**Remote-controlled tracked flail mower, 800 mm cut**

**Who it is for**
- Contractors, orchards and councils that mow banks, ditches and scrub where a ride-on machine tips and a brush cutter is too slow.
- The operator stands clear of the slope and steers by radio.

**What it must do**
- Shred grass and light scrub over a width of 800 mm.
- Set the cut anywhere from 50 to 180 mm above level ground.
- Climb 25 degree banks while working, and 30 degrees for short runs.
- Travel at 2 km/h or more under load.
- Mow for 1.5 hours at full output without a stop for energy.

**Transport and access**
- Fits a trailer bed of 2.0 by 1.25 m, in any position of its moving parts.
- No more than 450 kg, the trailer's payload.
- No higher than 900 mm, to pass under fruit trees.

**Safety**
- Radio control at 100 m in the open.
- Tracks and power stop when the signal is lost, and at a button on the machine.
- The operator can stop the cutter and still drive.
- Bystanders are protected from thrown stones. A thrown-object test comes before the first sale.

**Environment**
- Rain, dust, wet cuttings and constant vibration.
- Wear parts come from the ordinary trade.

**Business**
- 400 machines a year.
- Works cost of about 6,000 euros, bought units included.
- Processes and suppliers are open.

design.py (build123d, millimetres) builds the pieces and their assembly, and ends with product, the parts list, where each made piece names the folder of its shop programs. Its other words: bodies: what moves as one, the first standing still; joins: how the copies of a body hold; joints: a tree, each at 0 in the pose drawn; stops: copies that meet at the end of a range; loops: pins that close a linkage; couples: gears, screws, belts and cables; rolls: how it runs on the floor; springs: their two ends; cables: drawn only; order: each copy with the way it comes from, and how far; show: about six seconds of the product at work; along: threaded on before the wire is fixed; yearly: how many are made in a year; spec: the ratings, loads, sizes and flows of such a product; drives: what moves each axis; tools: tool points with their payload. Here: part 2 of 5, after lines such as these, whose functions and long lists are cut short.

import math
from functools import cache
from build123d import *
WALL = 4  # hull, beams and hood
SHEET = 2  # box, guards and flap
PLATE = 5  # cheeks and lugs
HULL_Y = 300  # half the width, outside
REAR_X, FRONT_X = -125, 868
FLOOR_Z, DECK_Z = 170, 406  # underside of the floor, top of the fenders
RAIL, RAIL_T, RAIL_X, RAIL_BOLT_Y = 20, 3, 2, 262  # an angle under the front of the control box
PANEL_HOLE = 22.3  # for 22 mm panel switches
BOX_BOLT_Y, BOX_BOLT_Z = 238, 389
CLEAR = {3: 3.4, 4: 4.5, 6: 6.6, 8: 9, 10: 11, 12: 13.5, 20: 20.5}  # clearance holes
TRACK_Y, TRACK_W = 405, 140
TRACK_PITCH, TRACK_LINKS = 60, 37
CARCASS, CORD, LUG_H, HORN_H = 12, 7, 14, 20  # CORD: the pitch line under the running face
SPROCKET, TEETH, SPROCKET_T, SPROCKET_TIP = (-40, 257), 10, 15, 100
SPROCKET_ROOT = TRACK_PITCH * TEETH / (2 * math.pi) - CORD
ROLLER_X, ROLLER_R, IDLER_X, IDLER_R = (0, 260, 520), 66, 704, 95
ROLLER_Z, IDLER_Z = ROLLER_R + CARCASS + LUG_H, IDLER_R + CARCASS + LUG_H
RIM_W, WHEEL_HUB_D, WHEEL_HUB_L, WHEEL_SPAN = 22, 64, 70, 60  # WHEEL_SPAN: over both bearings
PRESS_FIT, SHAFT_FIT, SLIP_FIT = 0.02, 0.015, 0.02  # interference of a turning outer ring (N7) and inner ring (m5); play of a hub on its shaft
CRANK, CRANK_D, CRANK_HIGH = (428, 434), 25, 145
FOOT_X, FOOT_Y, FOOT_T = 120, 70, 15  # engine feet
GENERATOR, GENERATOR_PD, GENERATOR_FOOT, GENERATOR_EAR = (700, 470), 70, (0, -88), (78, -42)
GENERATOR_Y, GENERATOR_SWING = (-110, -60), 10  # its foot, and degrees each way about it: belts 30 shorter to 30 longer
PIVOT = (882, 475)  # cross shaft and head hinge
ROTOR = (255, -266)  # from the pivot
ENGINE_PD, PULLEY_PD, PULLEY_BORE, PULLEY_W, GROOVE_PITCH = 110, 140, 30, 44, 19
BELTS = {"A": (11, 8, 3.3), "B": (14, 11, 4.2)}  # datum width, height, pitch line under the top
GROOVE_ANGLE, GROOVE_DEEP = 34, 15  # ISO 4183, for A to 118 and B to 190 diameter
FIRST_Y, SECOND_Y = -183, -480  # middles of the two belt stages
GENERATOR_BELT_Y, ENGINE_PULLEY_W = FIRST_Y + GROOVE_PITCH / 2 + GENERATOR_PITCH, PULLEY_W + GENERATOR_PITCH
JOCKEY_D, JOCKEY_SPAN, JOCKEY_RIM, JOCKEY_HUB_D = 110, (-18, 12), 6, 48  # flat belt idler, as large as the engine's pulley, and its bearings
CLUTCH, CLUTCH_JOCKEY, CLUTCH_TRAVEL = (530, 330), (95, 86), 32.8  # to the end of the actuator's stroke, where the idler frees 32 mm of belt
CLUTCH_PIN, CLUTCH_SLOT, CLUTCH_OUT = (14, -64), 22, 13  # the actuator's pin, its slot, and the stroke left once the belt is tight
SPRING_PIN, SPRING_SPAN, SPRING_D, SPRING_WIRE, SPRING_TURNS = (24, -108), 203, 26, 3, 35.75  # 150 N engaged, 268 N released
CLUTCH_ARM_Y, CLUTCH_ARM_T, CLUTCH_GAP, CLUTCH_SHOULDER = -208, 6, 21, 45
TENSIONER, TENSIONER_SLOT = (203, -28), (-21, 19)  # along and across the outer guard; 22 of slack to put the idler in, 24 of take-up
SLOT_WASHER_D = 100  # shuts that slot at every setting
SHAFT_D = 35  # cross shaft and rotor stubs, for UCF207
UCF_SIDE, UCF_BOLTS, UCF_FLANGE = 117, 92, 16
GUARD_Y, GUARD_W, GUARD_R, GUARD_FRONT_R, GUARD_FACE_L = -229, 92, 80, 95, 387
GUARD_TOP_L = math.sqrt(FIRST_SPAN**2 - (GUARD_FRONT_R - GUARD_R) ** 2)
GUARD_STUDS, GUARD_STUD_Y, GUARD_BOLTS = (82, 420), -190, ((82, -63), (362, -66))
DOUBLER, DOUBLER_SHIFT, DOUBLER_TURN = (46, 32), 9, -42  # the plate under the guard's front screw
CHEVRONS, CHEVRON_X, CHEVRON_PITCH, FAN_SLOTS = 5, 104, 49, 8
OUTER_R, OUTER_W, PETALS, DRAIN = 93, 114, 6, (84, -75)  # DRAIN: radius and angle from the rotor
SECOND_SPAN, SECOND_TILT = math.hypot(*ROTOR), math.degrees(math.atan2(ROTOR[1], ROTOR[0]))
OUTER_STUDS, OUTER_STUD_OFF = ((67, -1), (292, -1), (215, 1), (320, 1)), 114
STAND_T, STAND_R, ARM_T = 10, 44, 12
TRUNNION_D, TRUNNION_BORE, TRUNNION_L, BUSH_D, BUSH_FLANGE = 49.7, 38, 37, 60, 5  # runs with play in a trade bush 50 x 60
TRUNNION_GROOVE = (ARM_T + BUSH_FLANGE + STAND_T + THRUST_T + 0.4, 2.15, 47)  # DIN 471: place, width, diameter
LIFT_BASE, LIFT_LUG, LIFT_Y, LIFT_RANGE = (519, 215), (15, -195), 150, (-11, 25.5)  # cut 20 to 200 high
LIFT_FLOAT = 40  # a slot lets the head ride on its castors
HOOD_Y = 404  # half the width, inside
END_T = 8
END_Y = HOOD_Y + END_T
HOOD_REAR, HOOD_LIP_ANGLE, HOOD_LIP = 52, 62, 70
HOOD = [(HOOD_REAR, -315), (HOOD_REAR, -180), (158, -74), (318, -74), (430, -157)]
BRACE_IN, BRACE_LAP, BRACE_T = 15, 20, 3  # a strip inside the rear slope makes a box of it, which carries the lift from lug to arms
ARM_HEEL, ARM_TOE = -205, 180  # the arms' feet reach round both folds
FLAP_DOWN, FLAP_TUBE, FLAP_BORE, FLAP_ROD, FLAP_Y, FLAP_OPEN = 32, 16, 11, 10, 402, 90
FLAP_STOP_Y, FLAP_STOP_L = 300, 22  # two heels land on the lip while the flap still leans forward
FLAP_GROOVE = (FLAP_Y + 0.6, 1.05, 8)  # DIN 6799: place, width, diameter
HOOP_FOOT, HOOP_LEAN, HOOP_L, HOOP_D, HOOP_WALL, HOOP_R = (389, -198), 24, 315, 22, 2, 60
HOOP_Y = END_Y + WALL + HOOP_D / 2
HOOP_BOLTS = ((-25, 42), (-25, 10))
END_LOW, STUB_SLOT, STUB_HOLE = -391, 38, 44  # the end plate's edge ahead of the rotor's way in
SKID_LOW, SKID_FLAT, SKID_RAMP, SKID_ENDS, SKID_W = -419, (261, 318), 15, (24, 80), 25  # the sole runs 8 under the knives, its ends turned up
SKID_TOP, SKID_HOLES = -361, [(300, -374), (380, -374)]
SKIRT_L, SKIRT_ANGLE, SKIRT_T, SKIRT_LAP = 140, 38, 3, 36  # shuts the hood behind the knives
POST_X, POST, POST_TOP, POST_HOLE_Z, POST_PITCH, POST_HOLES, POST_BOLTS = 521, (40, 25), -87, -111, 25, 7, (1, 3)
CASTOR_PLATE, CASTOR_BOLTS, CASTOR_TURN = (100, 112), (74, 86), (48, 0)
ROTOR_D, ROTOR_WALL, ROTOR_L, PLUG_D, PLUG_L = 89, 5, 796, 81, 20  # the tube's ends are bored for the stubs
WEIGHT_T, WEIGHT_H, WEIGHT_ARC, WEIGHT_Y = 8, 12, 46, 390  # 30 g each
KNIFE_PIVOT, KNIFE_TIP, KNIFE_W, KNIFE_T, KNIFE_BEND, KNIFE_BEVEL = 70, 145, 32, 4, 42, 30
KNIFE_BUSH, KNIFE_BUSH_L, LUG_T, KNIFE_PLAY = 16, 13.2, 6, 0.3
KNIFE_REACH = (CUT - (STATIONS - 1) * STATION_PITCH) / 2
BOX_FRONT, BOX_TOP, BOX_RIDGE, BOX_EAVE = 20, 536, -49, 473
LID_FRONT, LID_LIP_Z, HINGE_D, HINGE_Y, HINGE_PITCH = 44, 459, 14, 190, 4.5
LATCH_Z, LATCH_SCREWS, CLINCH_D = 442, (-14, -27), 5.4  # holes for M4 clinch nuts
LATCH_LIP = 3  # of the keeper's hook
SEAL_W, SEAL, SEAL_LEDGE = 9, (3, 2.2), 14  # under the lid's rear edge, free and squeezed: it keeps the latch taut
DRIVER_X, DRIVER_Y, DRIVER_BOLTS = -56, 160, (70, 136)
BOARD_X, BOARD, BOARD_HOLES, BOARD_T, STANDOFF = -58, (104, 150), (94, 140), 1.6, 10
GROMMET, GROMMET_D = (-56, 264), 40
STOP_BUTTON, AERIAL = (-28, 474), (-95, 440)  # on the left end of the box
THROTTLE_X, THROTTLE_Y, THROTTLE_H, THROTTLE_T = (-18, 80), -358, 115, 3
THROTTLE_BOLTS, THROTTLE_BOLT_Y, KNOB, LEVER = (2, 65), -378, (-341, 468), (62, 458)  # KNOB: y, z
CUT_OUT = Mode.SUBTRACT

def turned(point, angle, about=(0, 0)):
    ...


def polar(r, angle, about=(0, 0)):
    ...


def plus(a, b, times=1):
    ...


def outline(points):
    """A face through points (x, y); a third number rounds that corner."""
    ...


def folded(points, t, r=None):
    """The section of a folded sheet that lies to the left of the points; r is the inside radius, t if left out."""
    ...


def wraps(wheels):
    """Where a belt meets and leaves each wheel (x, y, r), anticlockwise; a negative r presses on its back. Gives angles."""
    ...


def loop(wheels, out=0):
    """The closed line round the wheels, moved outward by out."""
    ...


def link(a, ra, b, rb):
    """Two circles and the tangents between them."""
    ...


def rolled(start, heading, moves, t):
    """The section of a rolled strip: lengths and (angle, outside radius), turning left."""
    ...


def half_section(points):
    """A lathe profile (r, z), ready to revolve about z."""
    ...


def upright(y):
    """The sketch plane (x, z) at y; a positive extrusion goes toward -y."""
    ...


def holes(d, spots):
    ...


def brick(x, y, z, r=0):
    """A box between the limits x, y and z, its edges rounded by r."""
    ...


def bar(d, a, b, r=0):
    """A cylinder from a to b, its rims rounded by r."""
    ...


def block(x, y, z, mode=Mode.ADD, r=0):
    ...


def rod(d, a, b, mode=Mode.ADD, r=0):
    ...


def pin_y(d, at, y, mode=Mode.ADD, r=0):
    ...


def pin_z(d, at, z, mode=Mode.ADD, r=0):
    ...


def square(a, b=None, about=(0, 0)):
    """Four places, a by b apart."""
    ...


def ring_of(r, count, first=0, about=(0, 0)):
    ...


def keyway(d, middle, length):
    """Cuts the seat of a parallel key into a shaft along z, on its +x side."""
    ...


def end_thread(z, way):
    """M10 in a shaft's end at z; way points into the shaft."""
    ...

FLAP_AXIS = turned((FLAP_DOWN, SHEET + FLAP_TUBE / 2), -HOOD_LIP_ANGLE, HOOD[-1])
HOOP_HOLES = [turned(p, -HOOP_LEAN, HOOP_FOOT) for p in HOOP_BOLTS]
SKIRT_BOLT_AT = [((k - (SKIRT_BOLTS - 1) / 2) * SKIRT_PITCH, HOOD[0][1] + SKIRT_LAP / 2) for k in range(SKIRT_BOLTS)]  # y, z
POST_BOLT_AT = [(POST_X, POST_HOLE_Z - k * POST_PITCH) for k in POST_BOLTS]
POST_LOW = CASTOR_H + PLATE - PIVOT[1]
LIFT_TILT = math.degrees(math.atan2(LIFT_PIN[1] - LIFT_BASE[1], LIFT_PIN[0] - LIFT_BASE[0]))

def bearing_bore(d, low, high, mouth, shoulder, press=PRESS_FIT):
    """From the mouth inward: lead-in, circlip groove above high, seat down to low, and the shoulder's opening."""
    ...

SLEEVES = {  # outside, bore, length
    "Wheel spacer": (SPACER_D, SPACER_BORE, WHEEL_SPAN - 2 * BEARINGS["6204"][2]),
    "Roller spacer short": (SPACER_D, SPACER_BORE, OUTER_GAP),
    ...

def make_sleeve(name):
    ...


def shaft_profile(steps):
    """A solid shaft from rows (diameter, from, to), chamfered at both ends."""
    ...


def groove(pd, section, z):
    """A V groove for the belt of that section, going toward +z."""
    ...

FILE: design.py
JOCKEY_SIDE = [(JOCKEY_HUB_D / 2, PULLEY_W / 2), (JOCKEY_HUB_D / 2 + 2, 5, 4), (JOCKEY_D / 2 - JOCKEY_RIM - 2, 5, 4), (JOCKEY_D / 2 - JOCKEY_RIM, PULLEY_W / 2),
               (JOCKEY_D / 2 - 1, PULLEY_W / 2), (JOCKEY_D / 2, PULLEY_W / 2 - 1)]  # hub, web and rim, with draft in the recess
JOCKEY = [(13.5, -PULLEY_W / 2), *[(p[0], -p[1], *p[2:]) for p in JOCKEY_SIDE], *JOCKEY_SIDE[::-1], *bearing_bore(32, *JOCKEY_SPAN, PULLEY_W / 2, 27)]


def make_jockey_pulley():
    with BuildPart() as pulley:
        revolve(half_section(JOCKEY), Axis.Z)
    return pulley.part


def make_jockey_spacer():
    return make_sleeve("Jockey spacer")


def make_clutch_standoff():
    return make_sleeve("Clutch standoff")


def make_tensioner_standoff():
    return make_sleeve("Tensioner standoff")


def make_slot_washer():
    return make_ring(CLEAR[12], SLOT_WASHER_D, SHEET)


def make_clutch_boss():
    return make_sleeve("Clutch boss")


def clutch_leg():
    """The spring pulls the end of the slot against the actuator's pin, until the belt takes the pull."""
    slot = [CLUTCH_PIN, plus(CLUTCH_PIN, (CLUTCH_SLOT, 0))]
    with BuildSketch() as leg:
        add(link((0, 0), 22, SPRING_PIN, 9))
        add(link(slot[0], 9, slot[1], 9))
        add(link(slot[0], 3.15, slot[1], 3.15), mode=CUT_OUT)
        holes(6.3, [SPRING_PIN])
    return leg.sketch


def make_clutch_leg():
    with BuildPart() as leg:
        with BuildSketch(Plane.XZ):
            add(clutch_leg())
            holes(SLEEVES["Clutch boss"][0] + 0.2, [(0, 0)])
        extrude(amount=CLUTCH_ARM_T)
    return leg.part


def make_clutch_arm():
    with BuildPart() as arm:
        with BuildSketch(Plane.XZ):
            add(clutch_leg())
            add(link((0, 0), 22, CLUTCH_JOCKEY, 16))
            holes(SLEEVES["Clutch boss"][0] + 0.2, [(0, 0)])
            holes(12.3, [CLUTCH_JOCKEY])
        extrude(amount=CLUTCH_ARM_T)
    return arm.part


CROSS_SPAN = FIRST_Y - SECOND_Y - PULLEY_W  # between the pulleys
SEAT_D, SEAT_L, PULLEY_KEY = PULLEY_BORE - SLIP_FIT, PULLEY_W - 1, 32
CROSS_SHAFT = shaft_profile([(SEAT_D, -SEAT_L, 0), (SHAFT_D - SLIP_FIT, 0, CROSS_SPAN), (SEAT_D, CROSS_SPAN, CROSS_SPAN + SEAT_L)])


def make_cross_shaft():
    with BuildPart() as shaft:
        revolve(half_section(CROSS_SHAFT), Axis.Z)
        for middle in (-PULLEY_W / 2, CROSS_SPAN + PULLEY_W / 2):
            keyway(PULLEY_BORE, middle, PULLEY_KEY)
        end_thread(-SEAT_L, 1)
        end_thread(CROSS_SPAN + SEAT_L, -1)
    return shaft.part


def make_inner_guard_face():
    with BuildPart() as face:
        with BuildSketch(Plane.XZ):
            Circle(GUARD_R)
            add(outline([(0, -GUARD_R), (GUARD_FACE_L, -GUARD_R - 12, 6), (GUARD_FACE_L, GUARD_R), (0, GUARD_R)]))
            with BuildLine(mode=Mode.PRIVATE) as blade:
                ThreePointArc((22, 0), (45, 2), (62, -14))
                ThreePointArc((62, -14), (61, -21), (54, -21))
                ThreePointArc((54, -21), (42, -8), (23, -3))
                Line((23, -3), (22, 0))
            with PolarLocations(0, FAN_SLOTS, 5):
                add(Face(blade.wire()), mode=CUT_OUT)
            with Locations(*[(CHEVRON_X + k * CHEVRON_PITCH, -3) for k in range(CHEVRONS)]):
                for s, r in ((-1, 6.5), (1, 8.5)):
                    add(link((0, s * 44), r, (40, s * 7), 3.5), mode=CUT_OUT)
            holes(CLEAR[8], GUARD_BOLTS)
        extrude(amount=SHEET)
    return face.part


def make_guard_doubler():
    with BuildPart() as doubler:
        with BuildSketch(Plane.XZ):
            with Locations(polar(DOUBLER_SHIFT, DOUBLER_TURN)):
                RectangleRounded(*DOUBLER, 2, rotation=DOUBLER_TURN)
            holes(CLEAR[8], [(0, 0)])
        extrude(amount=SHEET)
    return doubler.part


def make_inner_guard_rim():
    wrap, tail = 110, 15
    start = polar(tail, -wrap, polar(GUARD_FRONT_R, 90 - wrap, (GUARD_TOP_L, GUARD_R - GUARD_FRONT_R)))
    with BuildPart() as rim:
        with BuildSketch(Plane.XZ):
            add(rolled(start, 180 - wrap, [tail, (wrap, GUARD_FRONT_R), GUARD_TOP_L, (wrap, GUARD_R), tail], SHEET))
        extrude(amount=-GUARD_W)
        for x in GUARD_STUDS:
            pin_z(CLEAR[6] + 1, (x, GUARD_STUD_Y - GUARD_Y), (GUARD_R - SHEET, GUARD_R), CUT_OUT)
    return rim.part


def make_outer_guard_face():
    ends = [(0, 0), (SECOND_SPAN, 0)]
    with BuildPart() as face:
        with BuildSketch(Plane.XZ):
            add(link(ends[0], OUTER_R, ends[1], OUTER_R))
            holes(18, ends)
            holes(8, [polar(DRAIN[0], DRAIN[1] - SECOND_TILT, ends[1])])
            with Locations(*ends):
                with PolarLocations(0, PETALS):
                    add(link((35, 0), 4, (53, 0), 7), mode=CUT_OUT)
        extrude(amount=SHEET)
    return face.part


def make_outer_guard_rim():
    half = SECOND_SPAN / 2 - 0.25  # the seam is welded
    with BuildPart() as rim:
        with BuildSketch(Plane.XZ):
            add(rolled((SECOND_SPAN - half, -OUTER_R), 0, [half, (180, OUTER_R), SECOND_SPAN, (180, OUTER_R), half], SHEET))
        extrude(amount=OUTER_W)
    return rim.part


def make_guard_tab():
    foot = OUTER_R - OUTER_STUD_OFF
    with BuildPart() as tab:
        with BuildSketch():
            add(outline([(-15, foot), (15, foot), (15, 18, 6), (-15, 18, 6)]))
            with Locations((0, 3)):
                SlotCenterToCenter(8, 10, rotation=90, mode=CUT_OUT)
        extrude(amount=3)
    return tab.part


# ---------------------------------------------------------------- head
def make_hood():
    with BuildPart() as hood:
        with BuildSketch(Plane.XZ):
            add(folded([polar(HOOD_LIP, -HOOD_LIP_ANGLE, HOOD[-1]), *HOOD[::-1]], WALL))
        extrude(amount=HOOD_Y, both=True)
        for y, z in SKIRT_BOLT_AT:
            rod(CLEAR[8], (HOOD_REAR, y, z), (HOOD_REAR + WALL, y, z), CUT_OUT)
    return hood.part


def make_hood_brace():
    x, z, beyond = HOOD_REAR + WALL, HOOD[2][1] - WALL, (WALL + BRACE_IN) * math.sqrt(2) - WALL
    low, front = HOOD[1][1] - beyond, HOOD[2][0] + beyond
    with BuildPart() as brace:
        with BuildSketch(Plane.XZ):
            add(folded([(front + BRACE_LAP, z), (front, z), (x, low), (x, low - BRACE_LAP)], BRACE_T))
        extrude(amount=HOOD_Y, both=True)
    return brace.part


def make_rear_skirt():
    """Follows the end plates' sloping edge down to the knives; it is bolted in after the rotor."""
    x, z = HOOD_REAR + WALL, HOOD[0][1]
    with BuildPart() as skirt:
        with BuildSketch(Plane.XZ):
            add(folded([(x, z + SKIRT_LAP), (x, z), polar(SKIRT_L, -SKIRT_ANGLE, (x, z))], SKIRT_T))
        extrude(amount=HOOD_Y - 2, both=True)
        for spot in SKIRT_BOLT_AT:
            rod(CLEAR[8], (x, *spot), (x + SKIRT_T, *spot), CUT_OUT)
    return skirt.part


def end_plate_outline(*rear):
    """The rotor's stub comes up through the slot, which the filler on the skid then shuts."""
    slot, low = STUB_SLOT / 2, END_LOW
    with BuildSketch() as plate:
        add(outline([(46, -213, 4), (46, -315, 10), (176, -419, 8), (ROTOR[0] - slot, -414, 4), (ROTOR[0] - slot, ROTOR[1]), (ROTOR[0] + slot, ROTOR[1]), (ROTOR[0] + slot, low, 4),
                     (403, low, 8), (408, -355, 20), (463, -259, 20), (476, -208, 4), (POST_X + 18, -208, 4), (POST_X + 18, -124, 4), (440, -128, 40), (323, -47, 8), (170, -47, 10), *rear, (-8, -207, 5)]))
        holes(STUB_HOLE, [ROTOR])
        holes(8, HOOP_HOLES + SKID_HOLES)
        holes(CLEAR[10], POST_BOLT_AT)
        holes(FLAP_ROD + 0.3, [FLAP_AXIS])
    return plate.sketch


def make_end_plate_right():
    with BuildPart() as plate:
        with BuildSketch(Plane.XZ):
            add(end_plate_outline((62, 62, 14), (-62, 62, 14), (-62, -62), (-56, -142, 15)))
            holes(SHAFT_D + 15, [(0, 0)])
            with Locations(turned(plus(TENSIONER, (0, sum(TENSIONER_SLOT) / 2)), SECOND_TILT)):
                RectangleRounded(13, TENSIONER_SLOT[1] - TENSIONER_SLOT[0] + 15, 1, rotation=SECOND_TILT, mode=CUT_OUT)  # holds the coach bolt's square
        extrude(amount=END_T)
    return plate.part


def make_end_plate_left():
    with BuildPart() as plate:
        with BuildSketch(Plane.XZ):
            add(end_plate_outline((40, -175, 10), (-8, -180, 5)))
        extrude(amount=-END_T)
    return plate.part


def make_hood_stay():
    with BuildPart() as stay:
        with BuildSketch():
            add(outline([(0, -42), (0, 42), (-56, 42, 4), (-56, -42, 4)]))
        extrude(amount=PLATE)
    return stay.part


ARM_FOOT = [(HOOD_REAR - 22, ARM_HEEL + 10, 5), (HOOD_REAR, ARM_HEEL), (*HOOD[1], 2 * WALL), (*HOOD[2], 2 * WALL), (ARM_TOE, HOOD[2][1]), (ARM_TOE, HOOD[2][1] + 6), (150, -54, 20)]


def make_head_arm_right():
    with BuildPart() as arm:
        with BuildSketch(Plane.XZ):
            add(outline([*ARM_FOOT, (61, -45, 15), (61, 61, 12), (-61, 61, 12), (-61, -61, 20), (-42, -105, 20)]))
            holes(TRUNNION_D + 0.2, [(0, 0)])
            holes(12, square(UCF_BOLTS))
            add(outline([(16, -66, 4), (-6, -125, 4), (42, -125, 4)]), mode=CUT_OUT)
        extrude(amount=-ARM_T)
    return arm.part


def make_head_arm_left():
    with BuildPart() as arm:
        with BuildSketch(Plane.XZ):
            add(outline([*ARM_FOOT, polar(STAND_R - 3, 42), polar(STAND_R - 3, 200)]))
            Circle(STAND_R - 2)
            holes(TRUNNION_D + 0.2, [(0, 0)])
        extrude(amount=-ARM_T)
    return arm.part


TRUNNION = [(TRUNNION_BORE / 2, 0), (TRUNNION_D / 2 - 1, 0), (TRUNNION_D / 2, 1), (TRUNNION_D / 2, TRUNNION_GROOVE[0]), (TRUNNION_GROOVE[2] / 2, TRUNNION_GROOVE[0]), (TRUNNION_GROOVE[2] / 2, sum(TRUNNION_GROOVE[:2])),
            (TRUNNION_D / 2, sum(TRUNNION_GROOVE[:2])), (TRUNNION_D / 2, TRUNNION_L - 1), (TRUNNION_D / 2 - 1, TRUNNION_L), (TRUNNION_BORE / 2, TRUNNION_L)]


def make_trunnion():
    with BuildPart() as trunnion:
        revolve(half_section(TRUNNION), Axis.Z)
    return trunnion.part


def make_lift_lug():
    """The actuator pushes on the front end of the slot."""
    wall, tail = HOOD_REAR - LIFT_LUG[0], polar(-LIFT_FLOAT, LIFT_TILT)
    with BuildPart() as lug:
        with BuildSketch(Plane.XZ):
            add(link(tail, 12, (0, 0), 12))
            add(outline([(0, -11), (wall, -28), (wall, 11), (0, 11)]))
            add(link(tail, 5.15, (0, 0), 5.15), mode=CUT_OUT)
        extrude(amount=PLATE / 2, both=True)
    return lug.part


def skid_line(up=0):
    """The sole's underside, or the line so far above it."""
    inset = up * math.tan(math.radians(SKID_RAMP / 2))
    heel, toe = (SKID_FLAT[0] + inset, SKID_LOW + up), (SKID_FLAT[1] - inset, SKID_LOW + up)
    return [polar(SKID_ENDS[0] - inset, 180 - SKID_RAMP, heel), heel, toe, polar(SKID_ENDS[1] - inset, SKID_RAMP, toe)]


def make_skid():
    with BuildPart() as skid:
        with BuildSketch(Plane.XZ):
            add(folded(skid_line(), WALL))
        extrude(amount=SKID_W / 2, both=True)
    return skid.part


def make_skid_plate():
    tail, heel, toe, nose = skid_line(WALL)
    with BuildPart() as plate:
        with BuildSketch(Plane.XZ):
            add(outline([tail, (*heel, WALL), (*toe, WALL), nose, (nose[0], SKID_TOP, 6), (tail[0], SKID_TOP, 3)]))
            holes(CLEAR[8], SKID_HOLES)
        extrude(amount=WALL / 2, both=True)
    return plate.part


def make_slot_filler():
    """Stands on the skid, in the end plate's slot, up to the rotor's stub."""
    half, low, top = STUB_SLOT / 2 - 0.5, SKID_LOW + 13 - ROTOR[1], -STUB_HOLE / 2 + 6
    with BuildPart() as filler:
        with BuildSketch(Plane.XZ):
            add(outline([(-half, low), (half, low), (half, top), (-half, top)]))
            holes(STUB_HOLE, [(0, 0)])
        extrude(amount=END_T / 2, both=True)
    return filler.part


def make_flap():
    low = -SHEET - FLAP_TUBE / 2
    with BuildPart() as flap:
        with BuildSketch(Plane.XZ):
            add(folded([(0, low), (42, low), (62, low + 12), (88, low + 4)], SHEET))
        extrude(amount=HOOD_Y - 17, both=True)
    return flap.part


def make_flap_stop():
    """Its rear edge lies on the hood's lip when the flap has swung through a right angle."""
    rear = -SHEET - FLAP_TUBE / 2
    with BuildPart() as stop:
        with BuildSketch(Plane.XZ):
            add(outline([(rear, 1), (FLAP_TUBE / 2 - 2, 1), (FLAP_TUBE / 2 - 2, 8), (rear + 6, FLAP_STOP_L, 2), (rear, FLAP_STOP_L, 2)]))
            holes(FLAP_TUBE, [(0, 0)])
        extrude(amount=WALL / 2, both=True)
    return stop.part


def make_flap_tube():
    with BuildPart() as tube:
        with BuildSketch(Plane.XZ):
            Circle(FLAP_TUBE / 2)
            holes(FLAP_BORE, [(0, 0)])
        extrude(amount=FLAP_Y, both=True)
    return tube.part


def make_flap_rod():
    """Flush with both end plates; an E-clip inside each keeps it there."""
    r, (place, width, floor) = FLAP_ROD / 2, FLAP_GROOVE
    half = [(r, place), (floor / 2, place), (floor / 2, place + width), (r, place + width), (r, END_Y - 0.5), (r - 0.5, END_Y), (0, END_Y)]
    with BuildPart() as spindle:
        revolve(half_section([(p, -z) for p, z in half[::-1]] + half), Axis.Z)
    return spindle.part


def make_hoop():
    with BuildPart() as hoop:
        with BuildLine(Plane.YZ) as path:
            FilletPolyline((-HOOP_Y, 0), (-HOOP_Y, HOOP_L), (HOOP_Y, HOOP_L), (HOOP_Y, 0), radius=HOOP_R)
        with BuildSketch(Plane((0, -HOOP_Y, 0))):
            Circle(HOOP_D / 2)
            holes(HOOP_D - 2 * HOOP_WALL, [(0, 0)])
        sweep(path=path.line)
    return hoop.part


def make_hoop_tab():
    with BuildPart() as tab:
        with BuildSketch(Plane.XZ):
            add(outline([(-39, -4, 6), (11, -4, 4), (11, 62, 4), (-39, 62, 10)]))
            holes(CLEAR[8], HOOP_BOLTS)
        extrude(amount=WALL / 2, both=True)
    return tab.part


def make_castor_post():
    length = POST_TOP - POST_LOW
    with BuildPart() as post:
        with BuildSketch():
            Rectangle(*POST)
        extrude(amount=length)
        for k in range(POST_HOLES):
            pin_y(CLEAR[10], (0, POST_HOLE_Z - POST_LOW - k * POST_PITCH), (-POST[1], POST[1]), CUT_OUT)
    return post.part


def make_castor_foot():
    with BuildPart() as foot:
        with BuildSketch():
            RectangleRounded(*CASTOR_PLATE, 6)
            holes(CLEAR[8], square(*CASTOR_BOLTS))
        extrude(amount=PLATE)
    return foot.part


# ---------------------------------------------------------------- rotor: welded, then turned true on its journals and balanced
def make_rotor_tube():
    with BuildPart() as tube:
        with BuildSketch():
            Circle(ROTOR_D / 2)
            holes(ROTOR_D - 2 * ROTOR_WALL, [(0, 0)])
        extrude(amount=ROTOR_L / 2, both=True)
        for s in (-1, 1):
            pin_z(PLUG_D, (0, 0), (s * ROTOR_L / 2, s * (ROTOR_L / 2 - PLUG_L - 1)), CUT_OUT)
    return tube.part


def make_balance_weight():
    """Two at each end. They are turned toward each other on the balancing machine until the rotor runs within G6.3, then welded; drawn opposed."""
    with BuildPart() as weight:
        with BuildSketch():
            Circle(ROTOR_D / 2 + WEIGHT_H)
            holes(ROTOR_D, [(0, 0)])
            add(outline([(0, 0), polar(ROTOR_D, -WEIGHT_ARC / 2), polar(ROTOR_D, WEIGHT_ARC / 2)]), mode=Mode.INTERSECT)
        extrude(amount=WEIGHT_T / 2, both=True)
    return weight.part


STUB_SHOULDER = -SECOND_Y - PULLEY_W / 2 - ROTOR_L / 2
STUB_PLUG = [(PLUG_D - 0.06, -PLUG_L, 0), (ROTOR_D - 4, 0, 3), (SHAFT_D + 1.5, 3, 5)]  # the last step is what stays of the stock for truing
DRIVE_STUB = shaft_profile([*STUB_PLUG, (SHAFT_D - SLIP_FIT, 5, STUB_SHOULDER), (SEAT_D, STUB_SHOULDER, STUB_SHOULDER + SEAT_L)])
IDLE_STUB = shaft_profile([*STUB_PLUG, (SHAFT_D - SLIP_FIT, 5, STUB_SHOULDER - 2)])


def make_drive_stub():
    with BuildPart() as stub:
        revolve(half_section(DRIVE_STUB), Axis.Z)
        keyway(PULLEY_BORE, STUB_SHOULDER + PULLEY_W / 2, PULLEY_KEY)
        end_thread(STUB_SHOULDER + SEAT_L, -1)
    return stub.part


def make_idle_stub():
    with BuildPart() as stub:
        revolve(half_section(IDLE_STUB), Axis.Z)
    return stub.part


def make_knife_lug():
    with BuildPart() as lug:
        with BuildSketch():
            Circle(15)
            add(outline([(0, -15), (0, 15), (-32, 20), (-32, -20)]))
            holes(ROTOR_D, [(-KNIFE_PIVOT, 0)])
            holes(10.3, [(0, 0)])
        extrude(amount=LUG_T / 2, both=True)
    return lug.part


def make_knife_bush():
    return make_sleeve("Knife bush")


KNIFE_L = KNIFE_TIP - KNIFE_PIVOT
KNIFE_LAND = 0.6  # left standing at the ground edge
BLADE_L = (KNIFE_REACH - 1.5 * KNIFE_T - KNIFE_PLAY) / math.sin(math.radians(KNIFE_BEND)) + KNIFE_T * math.tan(math.radians(KNIFE_BEND / 2))
SHANK_L = KNIFE_L - BLADE_L * math.cos(math.radians(KNIFE_BEND))
BEVEL_L = 24


def bevels(x):
    """Grinds both long edges of a blade that lies on z = 0, between the limits x."""
    run = (KNIFE_T - KNIFE_LAND) / math.tan(math.radians(KNIFE_BEVEL))
    for s in (-1, 1):
        wedge = outline([(s * KNIFE_W / 2, KNIFE_LAND), (s * KNIFE_W / 2, KNIFE_T), (s * (KNIFE_W / 2 - run), KNIFE_T)])
        extrude(Plane.YZ.offset(x[0]) * wedge, amount=x[1] - x[0], dir=(1, 0, 0), mode=CUT_OUT)


def make_straight_knife():
    with BuildPart() as knife:
        with BuildSketch():
            Circle(KNIFE_W / 2)
            with Locations((KNIFE_L / 2, 0)):
                Rectangle(KNIFE_L, KNIFE_W)
            holes(KNIFE_BUSH + 0.4, [(0, 0)])
        extrude(amount=KNIFE_T)
        bevels((KNIFE_L - BEVEL_L, KNIFE_L))
    return knife.part


def make_y_knife():
    """The blade lies along +x from the knee; the shank rises toward -x."""
    shank = Plane(origin=(0, 0, 0), x_dir=(*polar(1, -KNIFE_BEND)[:1], 0, polar(1, -KNIFE_BEND)[1]), z_dir=(polar(1, 90 - KNIFE_BEND)[0], 0, polar(1, 90 - KNIFE_BEND)[1]))
    with BuildPart() as knife:
        with BuildSketch(Plane.XZ):
            add(folded([polar(SHANK_L, 180 - KNIFE_BEND), (0, 0), (BLADE_L, 0)], KNIFE_T, 2 * KNIFE_T))
        extrude(amount=KNIFE_W / 2, both=True)
        with BuildSketch(shank):
            with Locations((-SHANK_L, 0)):
                Circle(KNIFE_W / 2)
        extrude(amount=KNIFE_T)
        with BuildSketch(shank):
            with Locations((-SHANK_L, 0)):
                Circle(KNIFE_BUSH / 2 + 0.2)
        extrude(amount=KNIFE_T, mode=CUT_OUT)
        bevels((BLADE_L - BEVEL_L, BLADE_L))
    return knife.part


# ---------------------------------------------------------------- control box and throttle
LID_SLOPE = math.degrees(math.atan2(BOX_TOP - BOX_EAVE, BOX_RIDGE - REAR_X))
SEAL_FOLD = (REAR_X, BOX_EAVE - DECK_Z - SEAL[1] / math.cos(math.radians(LID_SLOPE)))


def make_control_box():
    """Sheds rain under its overhanging lid, and breathes and drains through its floor."""
    with BuildPart() as box:
        with BuildSketch(Plane.XZ):
            add(folded([polar(SEAL_LEDGE, LID_SLOPE, SEAL_FOLD), SEAL_FOLD, (REAR_X, 0), (BOX_FRONT, 0), (BOX_FRONT, BOX_TOP - DECK_Z - 1)], SHEET))
        extrude(amount=HULL_Y - SHEET, both=True)
        with BuildSketch():  # the floor's holes
            for s in (-1, 1):
                for d, spots in ((GROMMET_D, [(GROMMET[0], s * GROMMET[1])]), (CLEAR[6], [(RAIL_X, s * RAIL_BOLT_Y)]), (CLEAR[4], square(*DRIVER_BOLTS, (DRIVER_X, s * DRIVER_Y)))):
                    with Locations(*spots):
                        Circle(d / 2)
            with Locations(*square(*BOARD_HOLES, (BOARD_X, 0))):
                Circle(2.1)  # for M3 clinch standoffs
        extrude(amount=SHEET, mode=CUT_OUT)
        for z in LATCH_SCREWS:
            rod(CLINCH_D, (REAR_X, 0, LATCH_Z + z - DECK_Z), (REAR_X + SHEET, 0, LATCH_Z + z - DECK_Z), CUT_OUT)
    return box.part


def make_box_end_right():
    with BuildPart() as end:
        with BuildSketch(Plane.XZ):
            add(outline([(REAR_X, 0), (BOX_FRONT, 0), (BOX_FRONT, BOX_TOP - DECK_Z), (BOX_RIDGE, BOX_TOP - DECK_Z, 3), (REAR_X, BOX_EAVE - DECK_Z)]))
        extrude(amount=SHEET)
    return end.part


def make_box_end_left():
    with BuildPart() as end:
        add(make_box_end_right())
        pin_y(PANEL_HOLE, (STOP_BUTTON[0], STOP_BUTTON[1] - DECK_Z), (-SHEET, 0), CUT_OUT)
        pin_y(12.3, (AERIAL[0], AERIAL[1] - DECK_Z), (-SHEET, 0), CUT_OUT)
    return end.part


def make_box_bracket():
    with BuildPart() as bracket:
        with BuildSketch(Plane.XZ):
            add(folded([(24, 0), (0, 0), (0, -30)], 3))
        extrude(amount=15, both=True)
        rod(CLEAR[6], (0, 0, BOX_BOLT_Z - DECK_Z), (3, 0, BOX_BOLT_Z - DECK_Z), CUT_OUT)
    return bracket.part


LID_HINGE = (BOX_FRONT + HINGE_D / 2, BOX_TOP - HINGE_D / 2)
LID_LIP_X = REAR_X - 1


def make_lid():
    eave = BOX_EAVE - (REAR_X - LID_LIP_X) * (BOX_TOP - BOX_EAVE) / (BOX_RIDGE - REAR_X)
    under = [(LID_LIP_X, LID_LIP_Z), (LID_LIP_X, eave), (BOX_RIDGE, BOX_TOP), (LID_FRONT, BOX_TOP)]
    with BuildPart() as lid:
        with BuildSketch(Plane.XZ):
            add(folded([plus(p, LID_HINGE, -1) for p in under], SHEET))
        extrude(amount=HULL_Y + 2, both=True)
    return lid.part


def make_hinge_lug():
    """Welded on by its flat end, at -x."""
    with BuildPart() as lug:
        with BuildSketch():
            Circle(HINGE_D / 2)
            with Locations((-HINGE_D / 4, 0)):
                Rectangle(HINGE_D / 2, HINGE_D)
            holes(6.3, [(0, 0)])
        extrude(amount=WALL)
    return lug.part


def make_latch_keeper():
    """A hook: the bail lies behind its lip, and comes out only once the lever is lifted."""
    with BuildPart() as keeper:
        with BuildSketch(Plane.XZ):
            add(outline([(0, 0), (0, -8), (-4, -8), (-8, -4, 1), (-8, LATCH_LIP, 1), (-5, LATCH_LIP, 1), (-5, 0)]))
        extrude(amount=1.5, both=True)
    return keeper.part


def make_throttle_bracket():
    """An upright with its foot turned outward and a rear tab turned inward; y = 0 is its outer face."""
    t, (rear, front) = THROTTLE_T, THROTTLE_X
    with BuildPart() as bracket:
        with BuildSketch(Plane.YZ.offset(rear + 2 * t + 2)):
            add(folded([(-34, 0), (t, 0), (t, THROTTLE_H)], t))
        extrude(amount=front - rear - 2 * t - 2)
        with BuildSketch(Plane.XY.offset(14)):
            add(folded([(rear, 32), (rear, 0), (front, 0)], t))
        extrude(amount=THROTTLE_H - 14)
        for z in ((0, KNOB[1] - DECK_Z - 14), (KNOB[1] - DECK_Z + 14, THROTTLE_H)):
            block((rear, rear + 2 * t + 2), (0, 40), z, CUT_OUT)
        fillet(bracket.edges().filter_by(Axis.Y).group_by(Axis.X)[-1].sort_by(Axis.Z)[-1], 8)
        for x in THROTTLE_BOLTS:
            pin_z(CLEAR[6], (x, THROTTLE_BOLT_Y - THROTTLE_Y), (0, t), CUT_OUT)
        with BuildSketch(Plane.XZ):
            with Locations((rear + 18, 48), (rear + 18, 95)):
                SlotCenterToCenter(6, 6, rotation=90)
            with Locations((LEVER[0], LEVER[1] + 32 - DECK_Z)):
                Circle(CLEAR[6] / 2)
        extrude(amount=-t, mode=CUT_OUT)
        rod(10.3, (rear, KNOB[0] - THROTTLE_Y, KNOB[1] - DECK_Z), (rear + t, KNOB[0] - THROTTLE_Y, KNOB[1] - DECK_Z), CUT_OUT)
    return bracket.part


def make_relay_board():
    with BuildPart() as board:
        with BuildSketch():
            RectangleRounded(*BOARD, 3)
            holes(3.2, square(*BOARD_HOLES))
        extrude(amount=BOARD_T)
    return board.part


# ---------------------------------------------------------------- bought: rubber track and belts
TRACK_WHEELS = [(*SPROCKET, SPROCKET_ROOT + CORD), (ROLLER_X[0], ROLLER_Z, ROLLER_R + CORD), (IDLER_X, IDLER_Z, IDLER_R + CORD)]
TRACK_PHASE = 162  # a window meets the sprocket's tooth at this angle


def track_places(offset):
    """One place a link on the pitch line, x along the track, y across, z outward."""
    runs, arcs = [], wraps(TRACK_WHEELS)
    for k, (wheel, (on, off)) in enumerate(zip(TRACK_WHEELS, arcs)):
        after = TRACK_WHEELS[(k + 1) % 3]
        runs += [(math.radians(off - on) * wheel[2], wheel, on, True), (math.dist(polar(wheel[2], off, wheel), polar(after[2], off, after)), wheel, off, False)]
    total, places = sum(r[0] for r in runs), []
    for n in range(TRACK_LINKS):
        s = (math.radians((TRACK_PHASE - arcs[0][0]) % 360) * TRACK_WHEELS[0][2] + (n + offset) * total / TRACK_LINKS) % total
        for length, wheel, angle, curved in runs:
            if s <= length:
                break
            s -= length
        angle += math.degrees(s / wheel[2]) * curved
        (x, z), (nx, nz) = polar(s * (not curved), angle + 90, polar(wheel[2], angle, wheel)), polar(1, angle)
        places.append(Location(Plane((x, 0, z), x_dir=(nz, 0, -nx), z_dir=(nx, 0, nz))))
    return places


def make_rubber_track():
    skin = CARCASS - CORD
    with BuildPart() as lug:  # an L-shaped cleat that runs out in a ribbed ramp to the edge
        with BuildSketch(Plane.YZ):
            add(outline([(4, skin - 3), (7, skin + LUG_H), (54, skin + LUG_H), (TRACK_W / 2 - 0.5, skin + 6), (TRACK_W / 2 - 0.5, skin - 3)]))
        extrude(amount=11, both=True)
        with BuildSketch(Plane.XZ):
            add(outline([(-11, skin - 3), (11, skin - 3), (7, skin + LUG_H), (-7, skin + LUG_H)]))
        extrude(amount=TRACK_W, both=True, mode=Mode.INTERSECT)
        with BuildSketch(Plane.XZ.offset(-12)):
            add(outline([(0, skin - 4), (22, skin - 4), (18, skin + LUG_H - 2), (0, skin + LUG_H - 2)]))
        extrude(amount=-16)
        for x in (-3.5, 3.5):
            block((x - 1, x + 1), (57, TRACK_W / 2), (skin + 4, skin + LUG_H), CUT_OUT)
    with BuildPart() as horn:
        with BuildSketch(Plane.XY.offset(2 - CORD)):
            Rectangle(24, 14)
        with BuildSketch(Plane.XY.offset(-CORD - HORN_H)):
            Rectangle(12, 7)
        loft()
    with BuildPart() as track:
        with BuildSketch(Plane.XZ):
            add(Face(loop(TRACK_WHEELS, skin)))
            add(Face(loop(TRACK_WHEELS, -CORD)), mode=CUT_OUT)
        extrude(amount=TRACK_W / 2, both=True)
        add([place * lug.part for place in track_places(0.5)] + [place * Rot(0, 0, 180) * lug.part for place in track_places(0)])
        add([place * Pos(0, s * (RIM_W / 2 + 8), 0) * horn.part for place in track_places(0.5) for s in (-1, 1)])
        with Locations(*track_places(0)):  # windows for the teeth, between the steel cores
            with Locations((0, 0, -CARCASS / 2 + 2)):
                Box(30, SPROCKET_T + 3, CARCASS + 8, mode=CUT_OUT)
    return track.part

def v_belt(section, wheels):
    """Its section is drawn as it closes up round a pulley."""
    (w, h, under), slope, line = BELTS[section], math.tan(math.radians(GROOVE_ANGLE / 2)), loop(wheels)
    top, low = w / 2 + under * slope, w / 2 - (h - under) * slope
    angle = wraps(wheels)[0][1]
    across = Plane((*polar(wheels[0][2], angle, wheels[0]), 0), x_dir=(*polar(1, angle), 0), z_dir=(*polar(1, angle + 90), 0))
    with BuildPart() as belt:
        with BuildSketch(across):
            add(outline([(under, -top), (under, top), (under - h, low), (under - h, -low)]))
        sweep(path=line)
    return belt.part


JOCKEY_PITCH_R = -JOCKEY_D / 2 - BELTS["B"][2]


def make_first_belt():
    return v_belt("B", [(0, 0, ENGINE_PD / 2), (*plus(plus(CLUTCH, CLUTCH_JOCKEY), CRANK, -1), JOCKEY_PITCH_R), (*plus(PIVOT, CRANK, -1), PULLEY_PD / 2)])


def make_second_belt():
    return v_belt("B", [(0, 0, PULLEY_PD / 2), (*turned(TENSIONER, SECOND_TILT), JOCKEY_PITCH_R), (*ROTOR, PULLEY_PD / 2)])


def make_generator_belt():
    return v_belt("A", [(0, 0, ENGINE_PD / 2), (*plus(GENERATOR, CRANK, -1), GENERATOR_PD / 2)])


# ---------------------------------------------------------------- bought: diesel engine, drawn about its crankshaft
CASE = [(-92, -132), (-98, -100, 10), (-150, -62, 25), (-152, 5, 25), (-112, 48, 15), (-82, 100, 12), (88, 100, 15), (138, 66, 20), (142, -55, 25), (98, -100, 10), (92, -132)]
CASE_Y, COVER_Y, SHOULDER_Y = (-105, 110), -120, FIRST_Y - PULLEY_W / 2 + ENGINE_PULLEY_W
BARREL_X, BARREL_Y, HEAD_Z = (-66, 74), (-52, 95), (205, 250)
SILENCER, SILENCER_D, SILENCER_Y, TAIL_PIPE_Y = (-147, 208), 128, (-75, 200), 96
TANK_X, TANK_Y, TANK_Z, FILLER = (130, 238), (-85, 190), (110, 308), (186, 36)
CLEANER, STARTER, SOLENOID = (-28, 246), (-164, 60), (-212, 34)
STARTER_Y, SOLENOID_Y, TERMINAL_END = 20, -34, -66  # its flange, and the two ends of the solenoid's cap
LOOM_PLUG = ((-212, -92, 2), (-172, -96, -34))
FAN_R, FAN_Y = 155, (CASE_Y[1], 195)


def engine_cover():
    """The side cover with its screws, ribs and bearing boss."""
    screws = [(-138, -48), (-139, -2), (-102, 44), (-66, 86), (0, 88), (76, 86), (126, 50), (128, -42), (84, -92), (0, -92), (-86, -90)]
    with BuildPart() as cover:
        with BuildSketch(upright(CASE_Y[0])):
            add(outline([(0.9 * p[0], 0.88 * p[1], 14) for p in CASE[1:-1]]))
        extrude(amount=CASE_Y[0] - COVER_Y)
        fillet(cover.edges().group_by(Axis.Y)[0], 6)
        with BuildSketch(upright(CASE_Y[0])):
            with Locations(*screws):
                Circle(11)
            for spot in screws:
                add(link((0, 0), 3, (0.93 * spot[0], 0.93 * spot[1]), 3))
        extrude(amount=CASE_Y[0] - COVER_Y + 3)
        with BuildSketch(upright(COVER_Y - 3)):
            with Locations(*screws):
                RegularPolygon(7.5, 6)
        extrude(amount=6)
        pin_y(92, (0, 0), (COVER_Y + 4, SHOULDER_Y + 7), r=3)
    return cover.part


def engine_cylinder():
    """Barrel and head with fins, rocker cover, injector with its pipe, lifting eye, intake flange and the tank's straps."""
    top = HEAD_Z[1]
    with BuildPart() as cylinder:
        with BuildSketch(upright(5), upright(113)):
            add(folded([(72, top - 20), (98, top + 6), (116, TANK_Z[1]), (165, TANK_Z[1])], 5))
        extrude(amount=26)
        with BuildSketch(upright(34)):
            add(outline([(-44, top - 2), (-8, top - 2), (-8, top + 82, 17), (-44, top + 82, 17)]))
            holes(20, [(-26, top + 62)])
        extrude(amount=5)
        with BuildSketch(Plane.XY.offset(top + 6)):
            add(outline([(-4, -22, 22), (88, -22, 22), (88, 84, 22), (-4, 84, 22)]))
        dome = extrude(amount=56, taper=8, mode=Mode.PRIVATE)
        add([dome.fillet(12, dome.edges().group_by(Axis.Z)[-1]), brick(BARREL_X, BARREL_Y, (95, top)), brick((-10, 92), (-28, 88), (top - 2, top + 8)),
             *[brick((BARREL_X[0] - 7, BARREL_X[0] + 1), (y, y + 5), (95, HEAD_Z[0] - 25)) for y in range(BARREL_Y[0] + 8, BARREL_Y[1], 20)],
             *[brick((BARREL_X[1] - 1, BARREL_X[1] + 14), (BARREL_Y[0] + 4, BARREL_Y[1] - 4), (z, z + 4)) for z in range(112, top - 25, 12)],
             *[bar(26, (14, y, top + 55), (70, y, top + 55), 6) for y in (12, 52)], *[bar(15, (x, -17, top), (x, -17, top + 46)) for x in (14, 70)],
             bar(20, (-26, -10, top - 5), (-36, -10, top + 34)), bar(10, (-35, -10, top + 30), (-41, -10, top + 54)),
             *[bar(12, (x, y, top), (x, y, top + 22)) for x, y in ((-34, -28), (-34, 8), (-56, -40))],
             brick((-52, -14), (-34, 14), (top - 3, top + 14)), brick((-80, -62), (30, 92), (top - 30, top + 34), 6), bar(12, (-71, 50, top), (-71, 50, top + 46))])
    return cylinder.part


@cache
def make_engine_crankcase():
    with BuildPart() as case:
        with BuildSketch(upright(CASE_Y[1])):
            add(outline(CASE))
        extrude(amount=CASE_Y[1] - CASE_Y[0])
        with BuildSketch(Plane.XY.offset(-CRANK_HIGH)):  # feet
            RectangleRounded(2 * FOOT_X + 32, 2 * FOOT_Y + 44, 10)
            holes(CLEAR[10], square(2 * FOOT_X, 2 * FOOT_Y))
        extrude(amount=FOOT_T)
        add([brick((70, 122), (-100, -50), (70, 132), 6), bar(18, (96, -76, 128), (96, -76, 165)), brick((-70, 72), (-103, -54), (96, 108)),  # injection pump and governor
             Solid.make_cone(44, 24, CASE_Y[1] - STARTER_Y, Plane((STARTER[0], STARTER_Y, STARTER[1]), z_dir=(0, 1, 0))), brick((STARTER[0], -90), (STARTER_Y + 4, CASE_Y[1]), (20, 92)),  # starter nose
             bar(26, (-138, -80, -62), (-160, -80, -58))])  # oil filler neck
        add([engine_cover(), engine_cylinder()])
        add([bar(76, (STARTER[0], -125, STARTER[1]), (STARTER[0], STARTER_Y, STARTER[1])), bar(35.1, (0, SHOULDER_Y, 0), (0, 100, 0)), bar(130, (0, -40, 0), (0, 60, 0))], mode=CUT_OUT)
    return case.part


def make_crankshaft():
    end = FIRST_Y - PULLEY_W / 2 + 1 - SHOULDER_Y
    with BuildPart() as shaft:  # z = 0 is the shoulder, +z the output end
        revolve(half_section(shaft_profile([(35, SHOULDER_Y - 99, SHOULDER_Y - 55), (120, SHOULDER_Y - 55, SHOULDER_Y + 35), (35, SHOULDER_Y + 35, 0), (CRANK_D, 0, -end)])), Axis.Z)
        keyway(CRANK_D, -end / 2, 40)
        end_thread(-end, -1)
    return shaft.part


def make_engine_cowl():
    with BuildPart() as cowl:
        block((BARREL_X[0] - 6, BARREL_X[1] + 6), (BARREL_Y[0] - 12, BARREL_Y[0] + 6), (96, HEAD_Z[0] - 26), r=5)
        pin_y(10, (12, 130), (BARREL_Y[0] - 16, BARREL_Y[0] - 8))
        add(make_engine_crankcase(), mode=CUT_OUT)
    return cowl.part


@cache
def make_fan_housing():
    with BuildPart() as housing:
        pin_y(2 * FAN_R, (0, 0), FAN_Y)
        fillet(housing.edges().group_by(Axis.Y)[-1], 30)
        pin_y(124, (-128, 42), (FAN_Y[0], FAN_Y[0] + 50), r=18)
        block((-72, 80), (FAN_Y[0] - 15, FAN_Y[1] - 35), (100, HEAD_Z[0]), r=12)
        pin_y(200, (0, 0), (FAN_Y[1] - 20, FAN_Y[1] + 52), r=16)  # recoil starter
        with BuildSketch(upright(FAN_Y[1] + 52)):
            with PolarLocations(62, 18):
                SlotCenterToCenter(26, 8)
        extrude(amount=5, mode=CUT_OUT)
        rod(20, (50, FAN_Y[1] + 26, 50), (92, FAN_Y[1] + 26, 92))
        rod(20, (68, FAN_Y[1] + 26, 122), (122, FAN_Y[1] + 26, 68), r=6)
        add(make_engine_crankcase(), mode=CUT_OUT)
    return housing.part


def make_fuel_tank():
    with BuildPart() as tank:
        with BuildSketch(Plane.YZ.offset(TANK_X[0] + 6)):
            with Locations((sum(TANK_Y) / 2, sum(TANK_Z) / 2)):
                RectangleRounded(TANK_Y[1] - TANK_Y[0], TANK_Z[1] - TANK_Z[0], 36)
        extrude(amount=TANK_X[1] - TANK_X[0] - 6)
        fillet(tank.edges().group_by(Axis.X)[0] + tank.edges().group_by(Axis.X)[-1], 18)
        with BuildSketch(Plane.YZ.offset(TANK_X[0] + 22)):  # the welded seam
            with Locations((sum(TANK_Y) / 2, sum(TANK_Z) / 2)):
                RectangleRounded(TANK_Y[1] - TANK_Y[0] + 10, TANK_Z[1] - TANK_Z[0] + 8, 40)
        extrude(amount=3)
        block((TANK_X[0], TANK_X[0] + 30), (TANK_Y[0] + 26, TANK_Y[1] - 26), (TANK_Z[0] + 26, TANK_Z[1] - 26), r=10)
        pin_z(44, FILLER, (TANK_Z[1] - 2, TANK_Z[1] + 5))
        add(make_engine_crankcase(), mode=CUT_OUT)
        add(make_fan_housing(), mode=CUT_OUT)
    return tank.part


def make_fuel_cap():
    with BuildPart() as cap:
        pin_z(64, FILLER, (TANK_Z[1] + 5, TANK_Z[1] + 27), r=4)
        for spot in ring_of(34, 12, about=FILLER):
            pin_z(9, spot, (TANK_Z[1], TANK_Z[1] + 30), CUT_OUT)
    return cap.part


def make_silencer():
    x, z = SILENCER
    with BuildPart() as silencer:
        pin_y(SILENCER_D - 8, SILENCER, (SILENCER_Y[0] + 3, SILENCER_Y[1] - 3))
        pin_y(SILENCER_D + 4, SILENCER, (SILENCER_Y[0], SILENCER_Y[0] + 12), r=3)
        pin_y(SILENCER_D - 14, SILENCER, (SILENCER_Y[0] - 1, SILENCER_Y[0] + 3), CUT_OUT)
        pin_y(78, SILENCER, (SILENCER_Y[0] - 2, SILENCER_Y[0] + 8), r=4)
        rod(60, (x, -38, z + 4), (BARREL_X[0] + 80, -38, z + 4), r=8)  # exhaust elbow
        tip = (x - 140, TAIL_PIPE_Y, z - 46)
        rod(36, (x, TAIL_PIPE_Y, z + 2), tip, r=2)
        rod(30, (x - 105, TAIL_PIPE_Y, z - 34), (x - 175, TAIL_PIPE_Y, z - 58), CUT_OUT)
        add(make_engine_crankcase(), mode=CUT_OUT)
        add(make_engine_cowl(), mode=CUT_OUT)
    return silencer.part


def make_heat_shield():
    r, y = SILENCER_D / 2, (SILENCER_Y[0] + 12, SILENCER_Y[1])
    with BuildPart() as shield:
        with BuildSketch(upright(y[1])):
            with Locations(SILENCER):
                Circle(r + 5)
                Circle(r + 3.5, mode=CUT_OUT)
            add(outline([SILENCER, polar(3 * r, 72, SILENCER), polar(4 * r, 160, SILENCER), polar(3 * r, 250, SILENCER)]), mode=Mode.INTERSECT)
        extrude(amount=y[1] - y[0])
        for angle, first, count in ((96, -34, 5), (134, -44, 5), (172, -34, 5)):
            for k in range(count):
                (x0, z0), (x1, z1) = polar(r, angle, SILENCER), polar(r + 10, angle, SILENCER)
                if (angle, k) != (134, 2):
                    rod(18, (x0, first + 51 * k, z0), (x1, first + 51 * k, z1), CUT_OUT)
        for angle, at in ((112, 130), (190, 50), (190, -45)):  # its screws, on spacers
            (x0, z0), (x1, z1) = polar(r - 4, angle, SILENCER), polar(r + 9, angle, SILENCER)
            rod(11, (x0, at, z0), (x1, at, z1))
        rod(42, (SILENCER[0], TAIL_PIPE_Y, SILENCER[1] + 2), (SILENCER[0] - 140, TAIL_PIPE_Y, SILENCER[1] - 46), CUT_OUT)
    return shield.part


def make_air_cleaner():
    bowl = [(0, 162), (58, 162, 10), (60, 252), (68, 254), (68, 266, 3), (56, 272), (34, 274), (34, 282), (62, 284, 4), (63, 326), (67, 327), (67, 334, 2), (44, 346), (40, 354, 3), (0, 355)]
    with BuildPart() as cleaner:
        with Locations(CLEANER):
            add(Solid.revolve(half_section(bowl), 360, Axis.Z))
        for angle in (20, 200):  # toggle clips
            x, y = polar(66, angle, CLEANER)
            block((x - 7, x + 7), (y - 8, y + 8), (292, 338), r=3)
        rod(52, (CLEANER[0], CLEANER[1] - 20, 238), (CLEANER[0], BARREL_Y[1] - 10, 238))
        add(make_engine_crankcase(), mode=CUT_OUT)
        add(make_fan_housing(), mode=CUT_OUT)
        pin_y(SILENCER_D + 12, SILENCER, SILENCER_Y, CUT_OUT)
    return cleaner.part


def make_starter_motor():
    with BuildPart() as starter:
        pin_y(72, STARTER, (-84, STARTER_Y))
        pin_y(75, STARTER, (-110, -80), r=5)
        pin_y(34, STARTER, (-120, -100), r=4)
        for spot in ring_of(27, 3, 30, STARTER):
            pin_y(9, spot, (-115, -105))
        pin_y(74, STARTER, (-4, STARTER_Y))
        for angle in (20, 110):  # the pole shoes' screws
            rod(10, at(polar(30, angle, STARTER), -38), at(polar(37.5, angle, STARTER), -38), r=1)
        pin_y(52, SOLENOID, (SOLENOID_Y, STARTER_Y - 2), r=4)
    return starter.part


def make_solenoid_cap():
    """With its two terminals, and the rubber boot over the lead to the starter."""
    with BuildPart() as cap:
        pin_y(50, SOLENOID, (SOLENOID_Y - 16, SOLENOID_Y), r=3)
        for dz in (-11, 11):
            pin_y(12, plus(SOLENOID, (0, dz)), (TERMINAL_END, SOLENOID_Y - 14))
        pin_y(22, plus(SOLENOID, (0, 11)), (TERMINAL_END - 8, SOLENOID_Y - 14), r=6)
        rod(14, at(plus(SOLENOID, (0, 11)), TERMINAL_END + 2), at(STARTER, TERMINAL_END + 2))
        pin_y(72, STARTER, (-84, STARTER_Y), CUT_OUT)
    return cap.part


def make_loom_plug():
    a, b = (Vector(p) for p in LOOM_PLUG)
    with BuildPart() as plug:
        rod(12, a, b, r=2)
        rod(15, a + (b - a) * 0.4, a + (b - a) * 0.7, r=1.5)
    return plug.part


def make_oil_plug():
    with BuildPart() as plug:
        pin_z(20, (45, 0), (HEAD_Z[1] + 40, HEAD_Z[1] + 78), r=3)
        add(make_engine_crankcase(), mode=CUT_OUT)
    return plug.part


def make_engine_regulator():
    with BuildPart() as regulator:
        block((-172, -140), (-50, 30), (-56, -4))
        for y in range(-50, 30, 9):
            block((-190, -171), (y, y + 3), (-56, -4))
        add(make_engine_crankcase(), mode=CUT_OUT)
    return regulator.part


def make_dipstick():
    with BuildPart() as stick:
        rod(30, (-160, -80, -58), (-171, -80, -56))
        block((-192, -168), (-84, -76), (-70, -40), r=3)
    return stick.part


# ---------------------------------------------------------------- bought: generator, gearmotors, actuators
def make_generator():
    with BuildPart() as body:
        pin_y(136, (0, 0), (GENERATOR_Y[0] + 1, 25), r=14)
        pin_y(56, (0, 0), (-120, -100))
        pin_y(140, (0, 0), (-66, -36))
        with BuildSketch(upright(GENERATOR_Y[1])):
            add(link((0, 0), 40, GENERATOR_FOOT, 15))
            holes(10.4, [GENERATOR_FOOT])
        extrude(amount=GENERATOR_Y[1] - GENERATOR_Y[0])
        with BuildSketch(upright(GENERATOR_Y[0] + 12)):
            add(link((0, 0), 40, GENERATOR_EAR, 12))
            holes(CLEAR[8], [GENERATOR_EAR])
        extrude(amount=12)
        for spot in ring_of(48, 10):
            pin_y(14, spot, (15, 26), CUT_OUT)
        pin_z(14, (0, 0), (60, 78))  # output stud
        pin_y(17.1, (0, 0), (-121, 10), CUT_OUT)
        pin_y(92, (0, 0), (-85, -15), CUT_OUT)
    return body.part


def make_generator_rotor():
    """Claw rotor, fan and pulley; z is -y, from the belt's middle."""
    rim, z = GENERATOR_PD / 2 + BELTS["B"][2], lambda y: GENERATOR_BELT_Y - y
    edge = [(0, z(9)), (8.5, z(9)), (8.5, z(-18)), (45, z(-18)), (45, z(-82)), (8.5, z(-82)), (8.5, z(-132)), (70, z(-132)), (70, z(-134)), (20, z(-134)), (20, -9), (rim, -9), *groove(GENERATOR_PD, "A", 0), (rim, 8), (0, 8)]
    with BuildPart() as rotor:
        revolve(half_section(edge), Axis.Z)
        with BuildSketch(Plane.XY.offset(z(-132))):
            with PolarLocations(56, 11):
                Rectangle(26, 2, rotation=25)
        extrude(amount=-10)
    return rotor.part
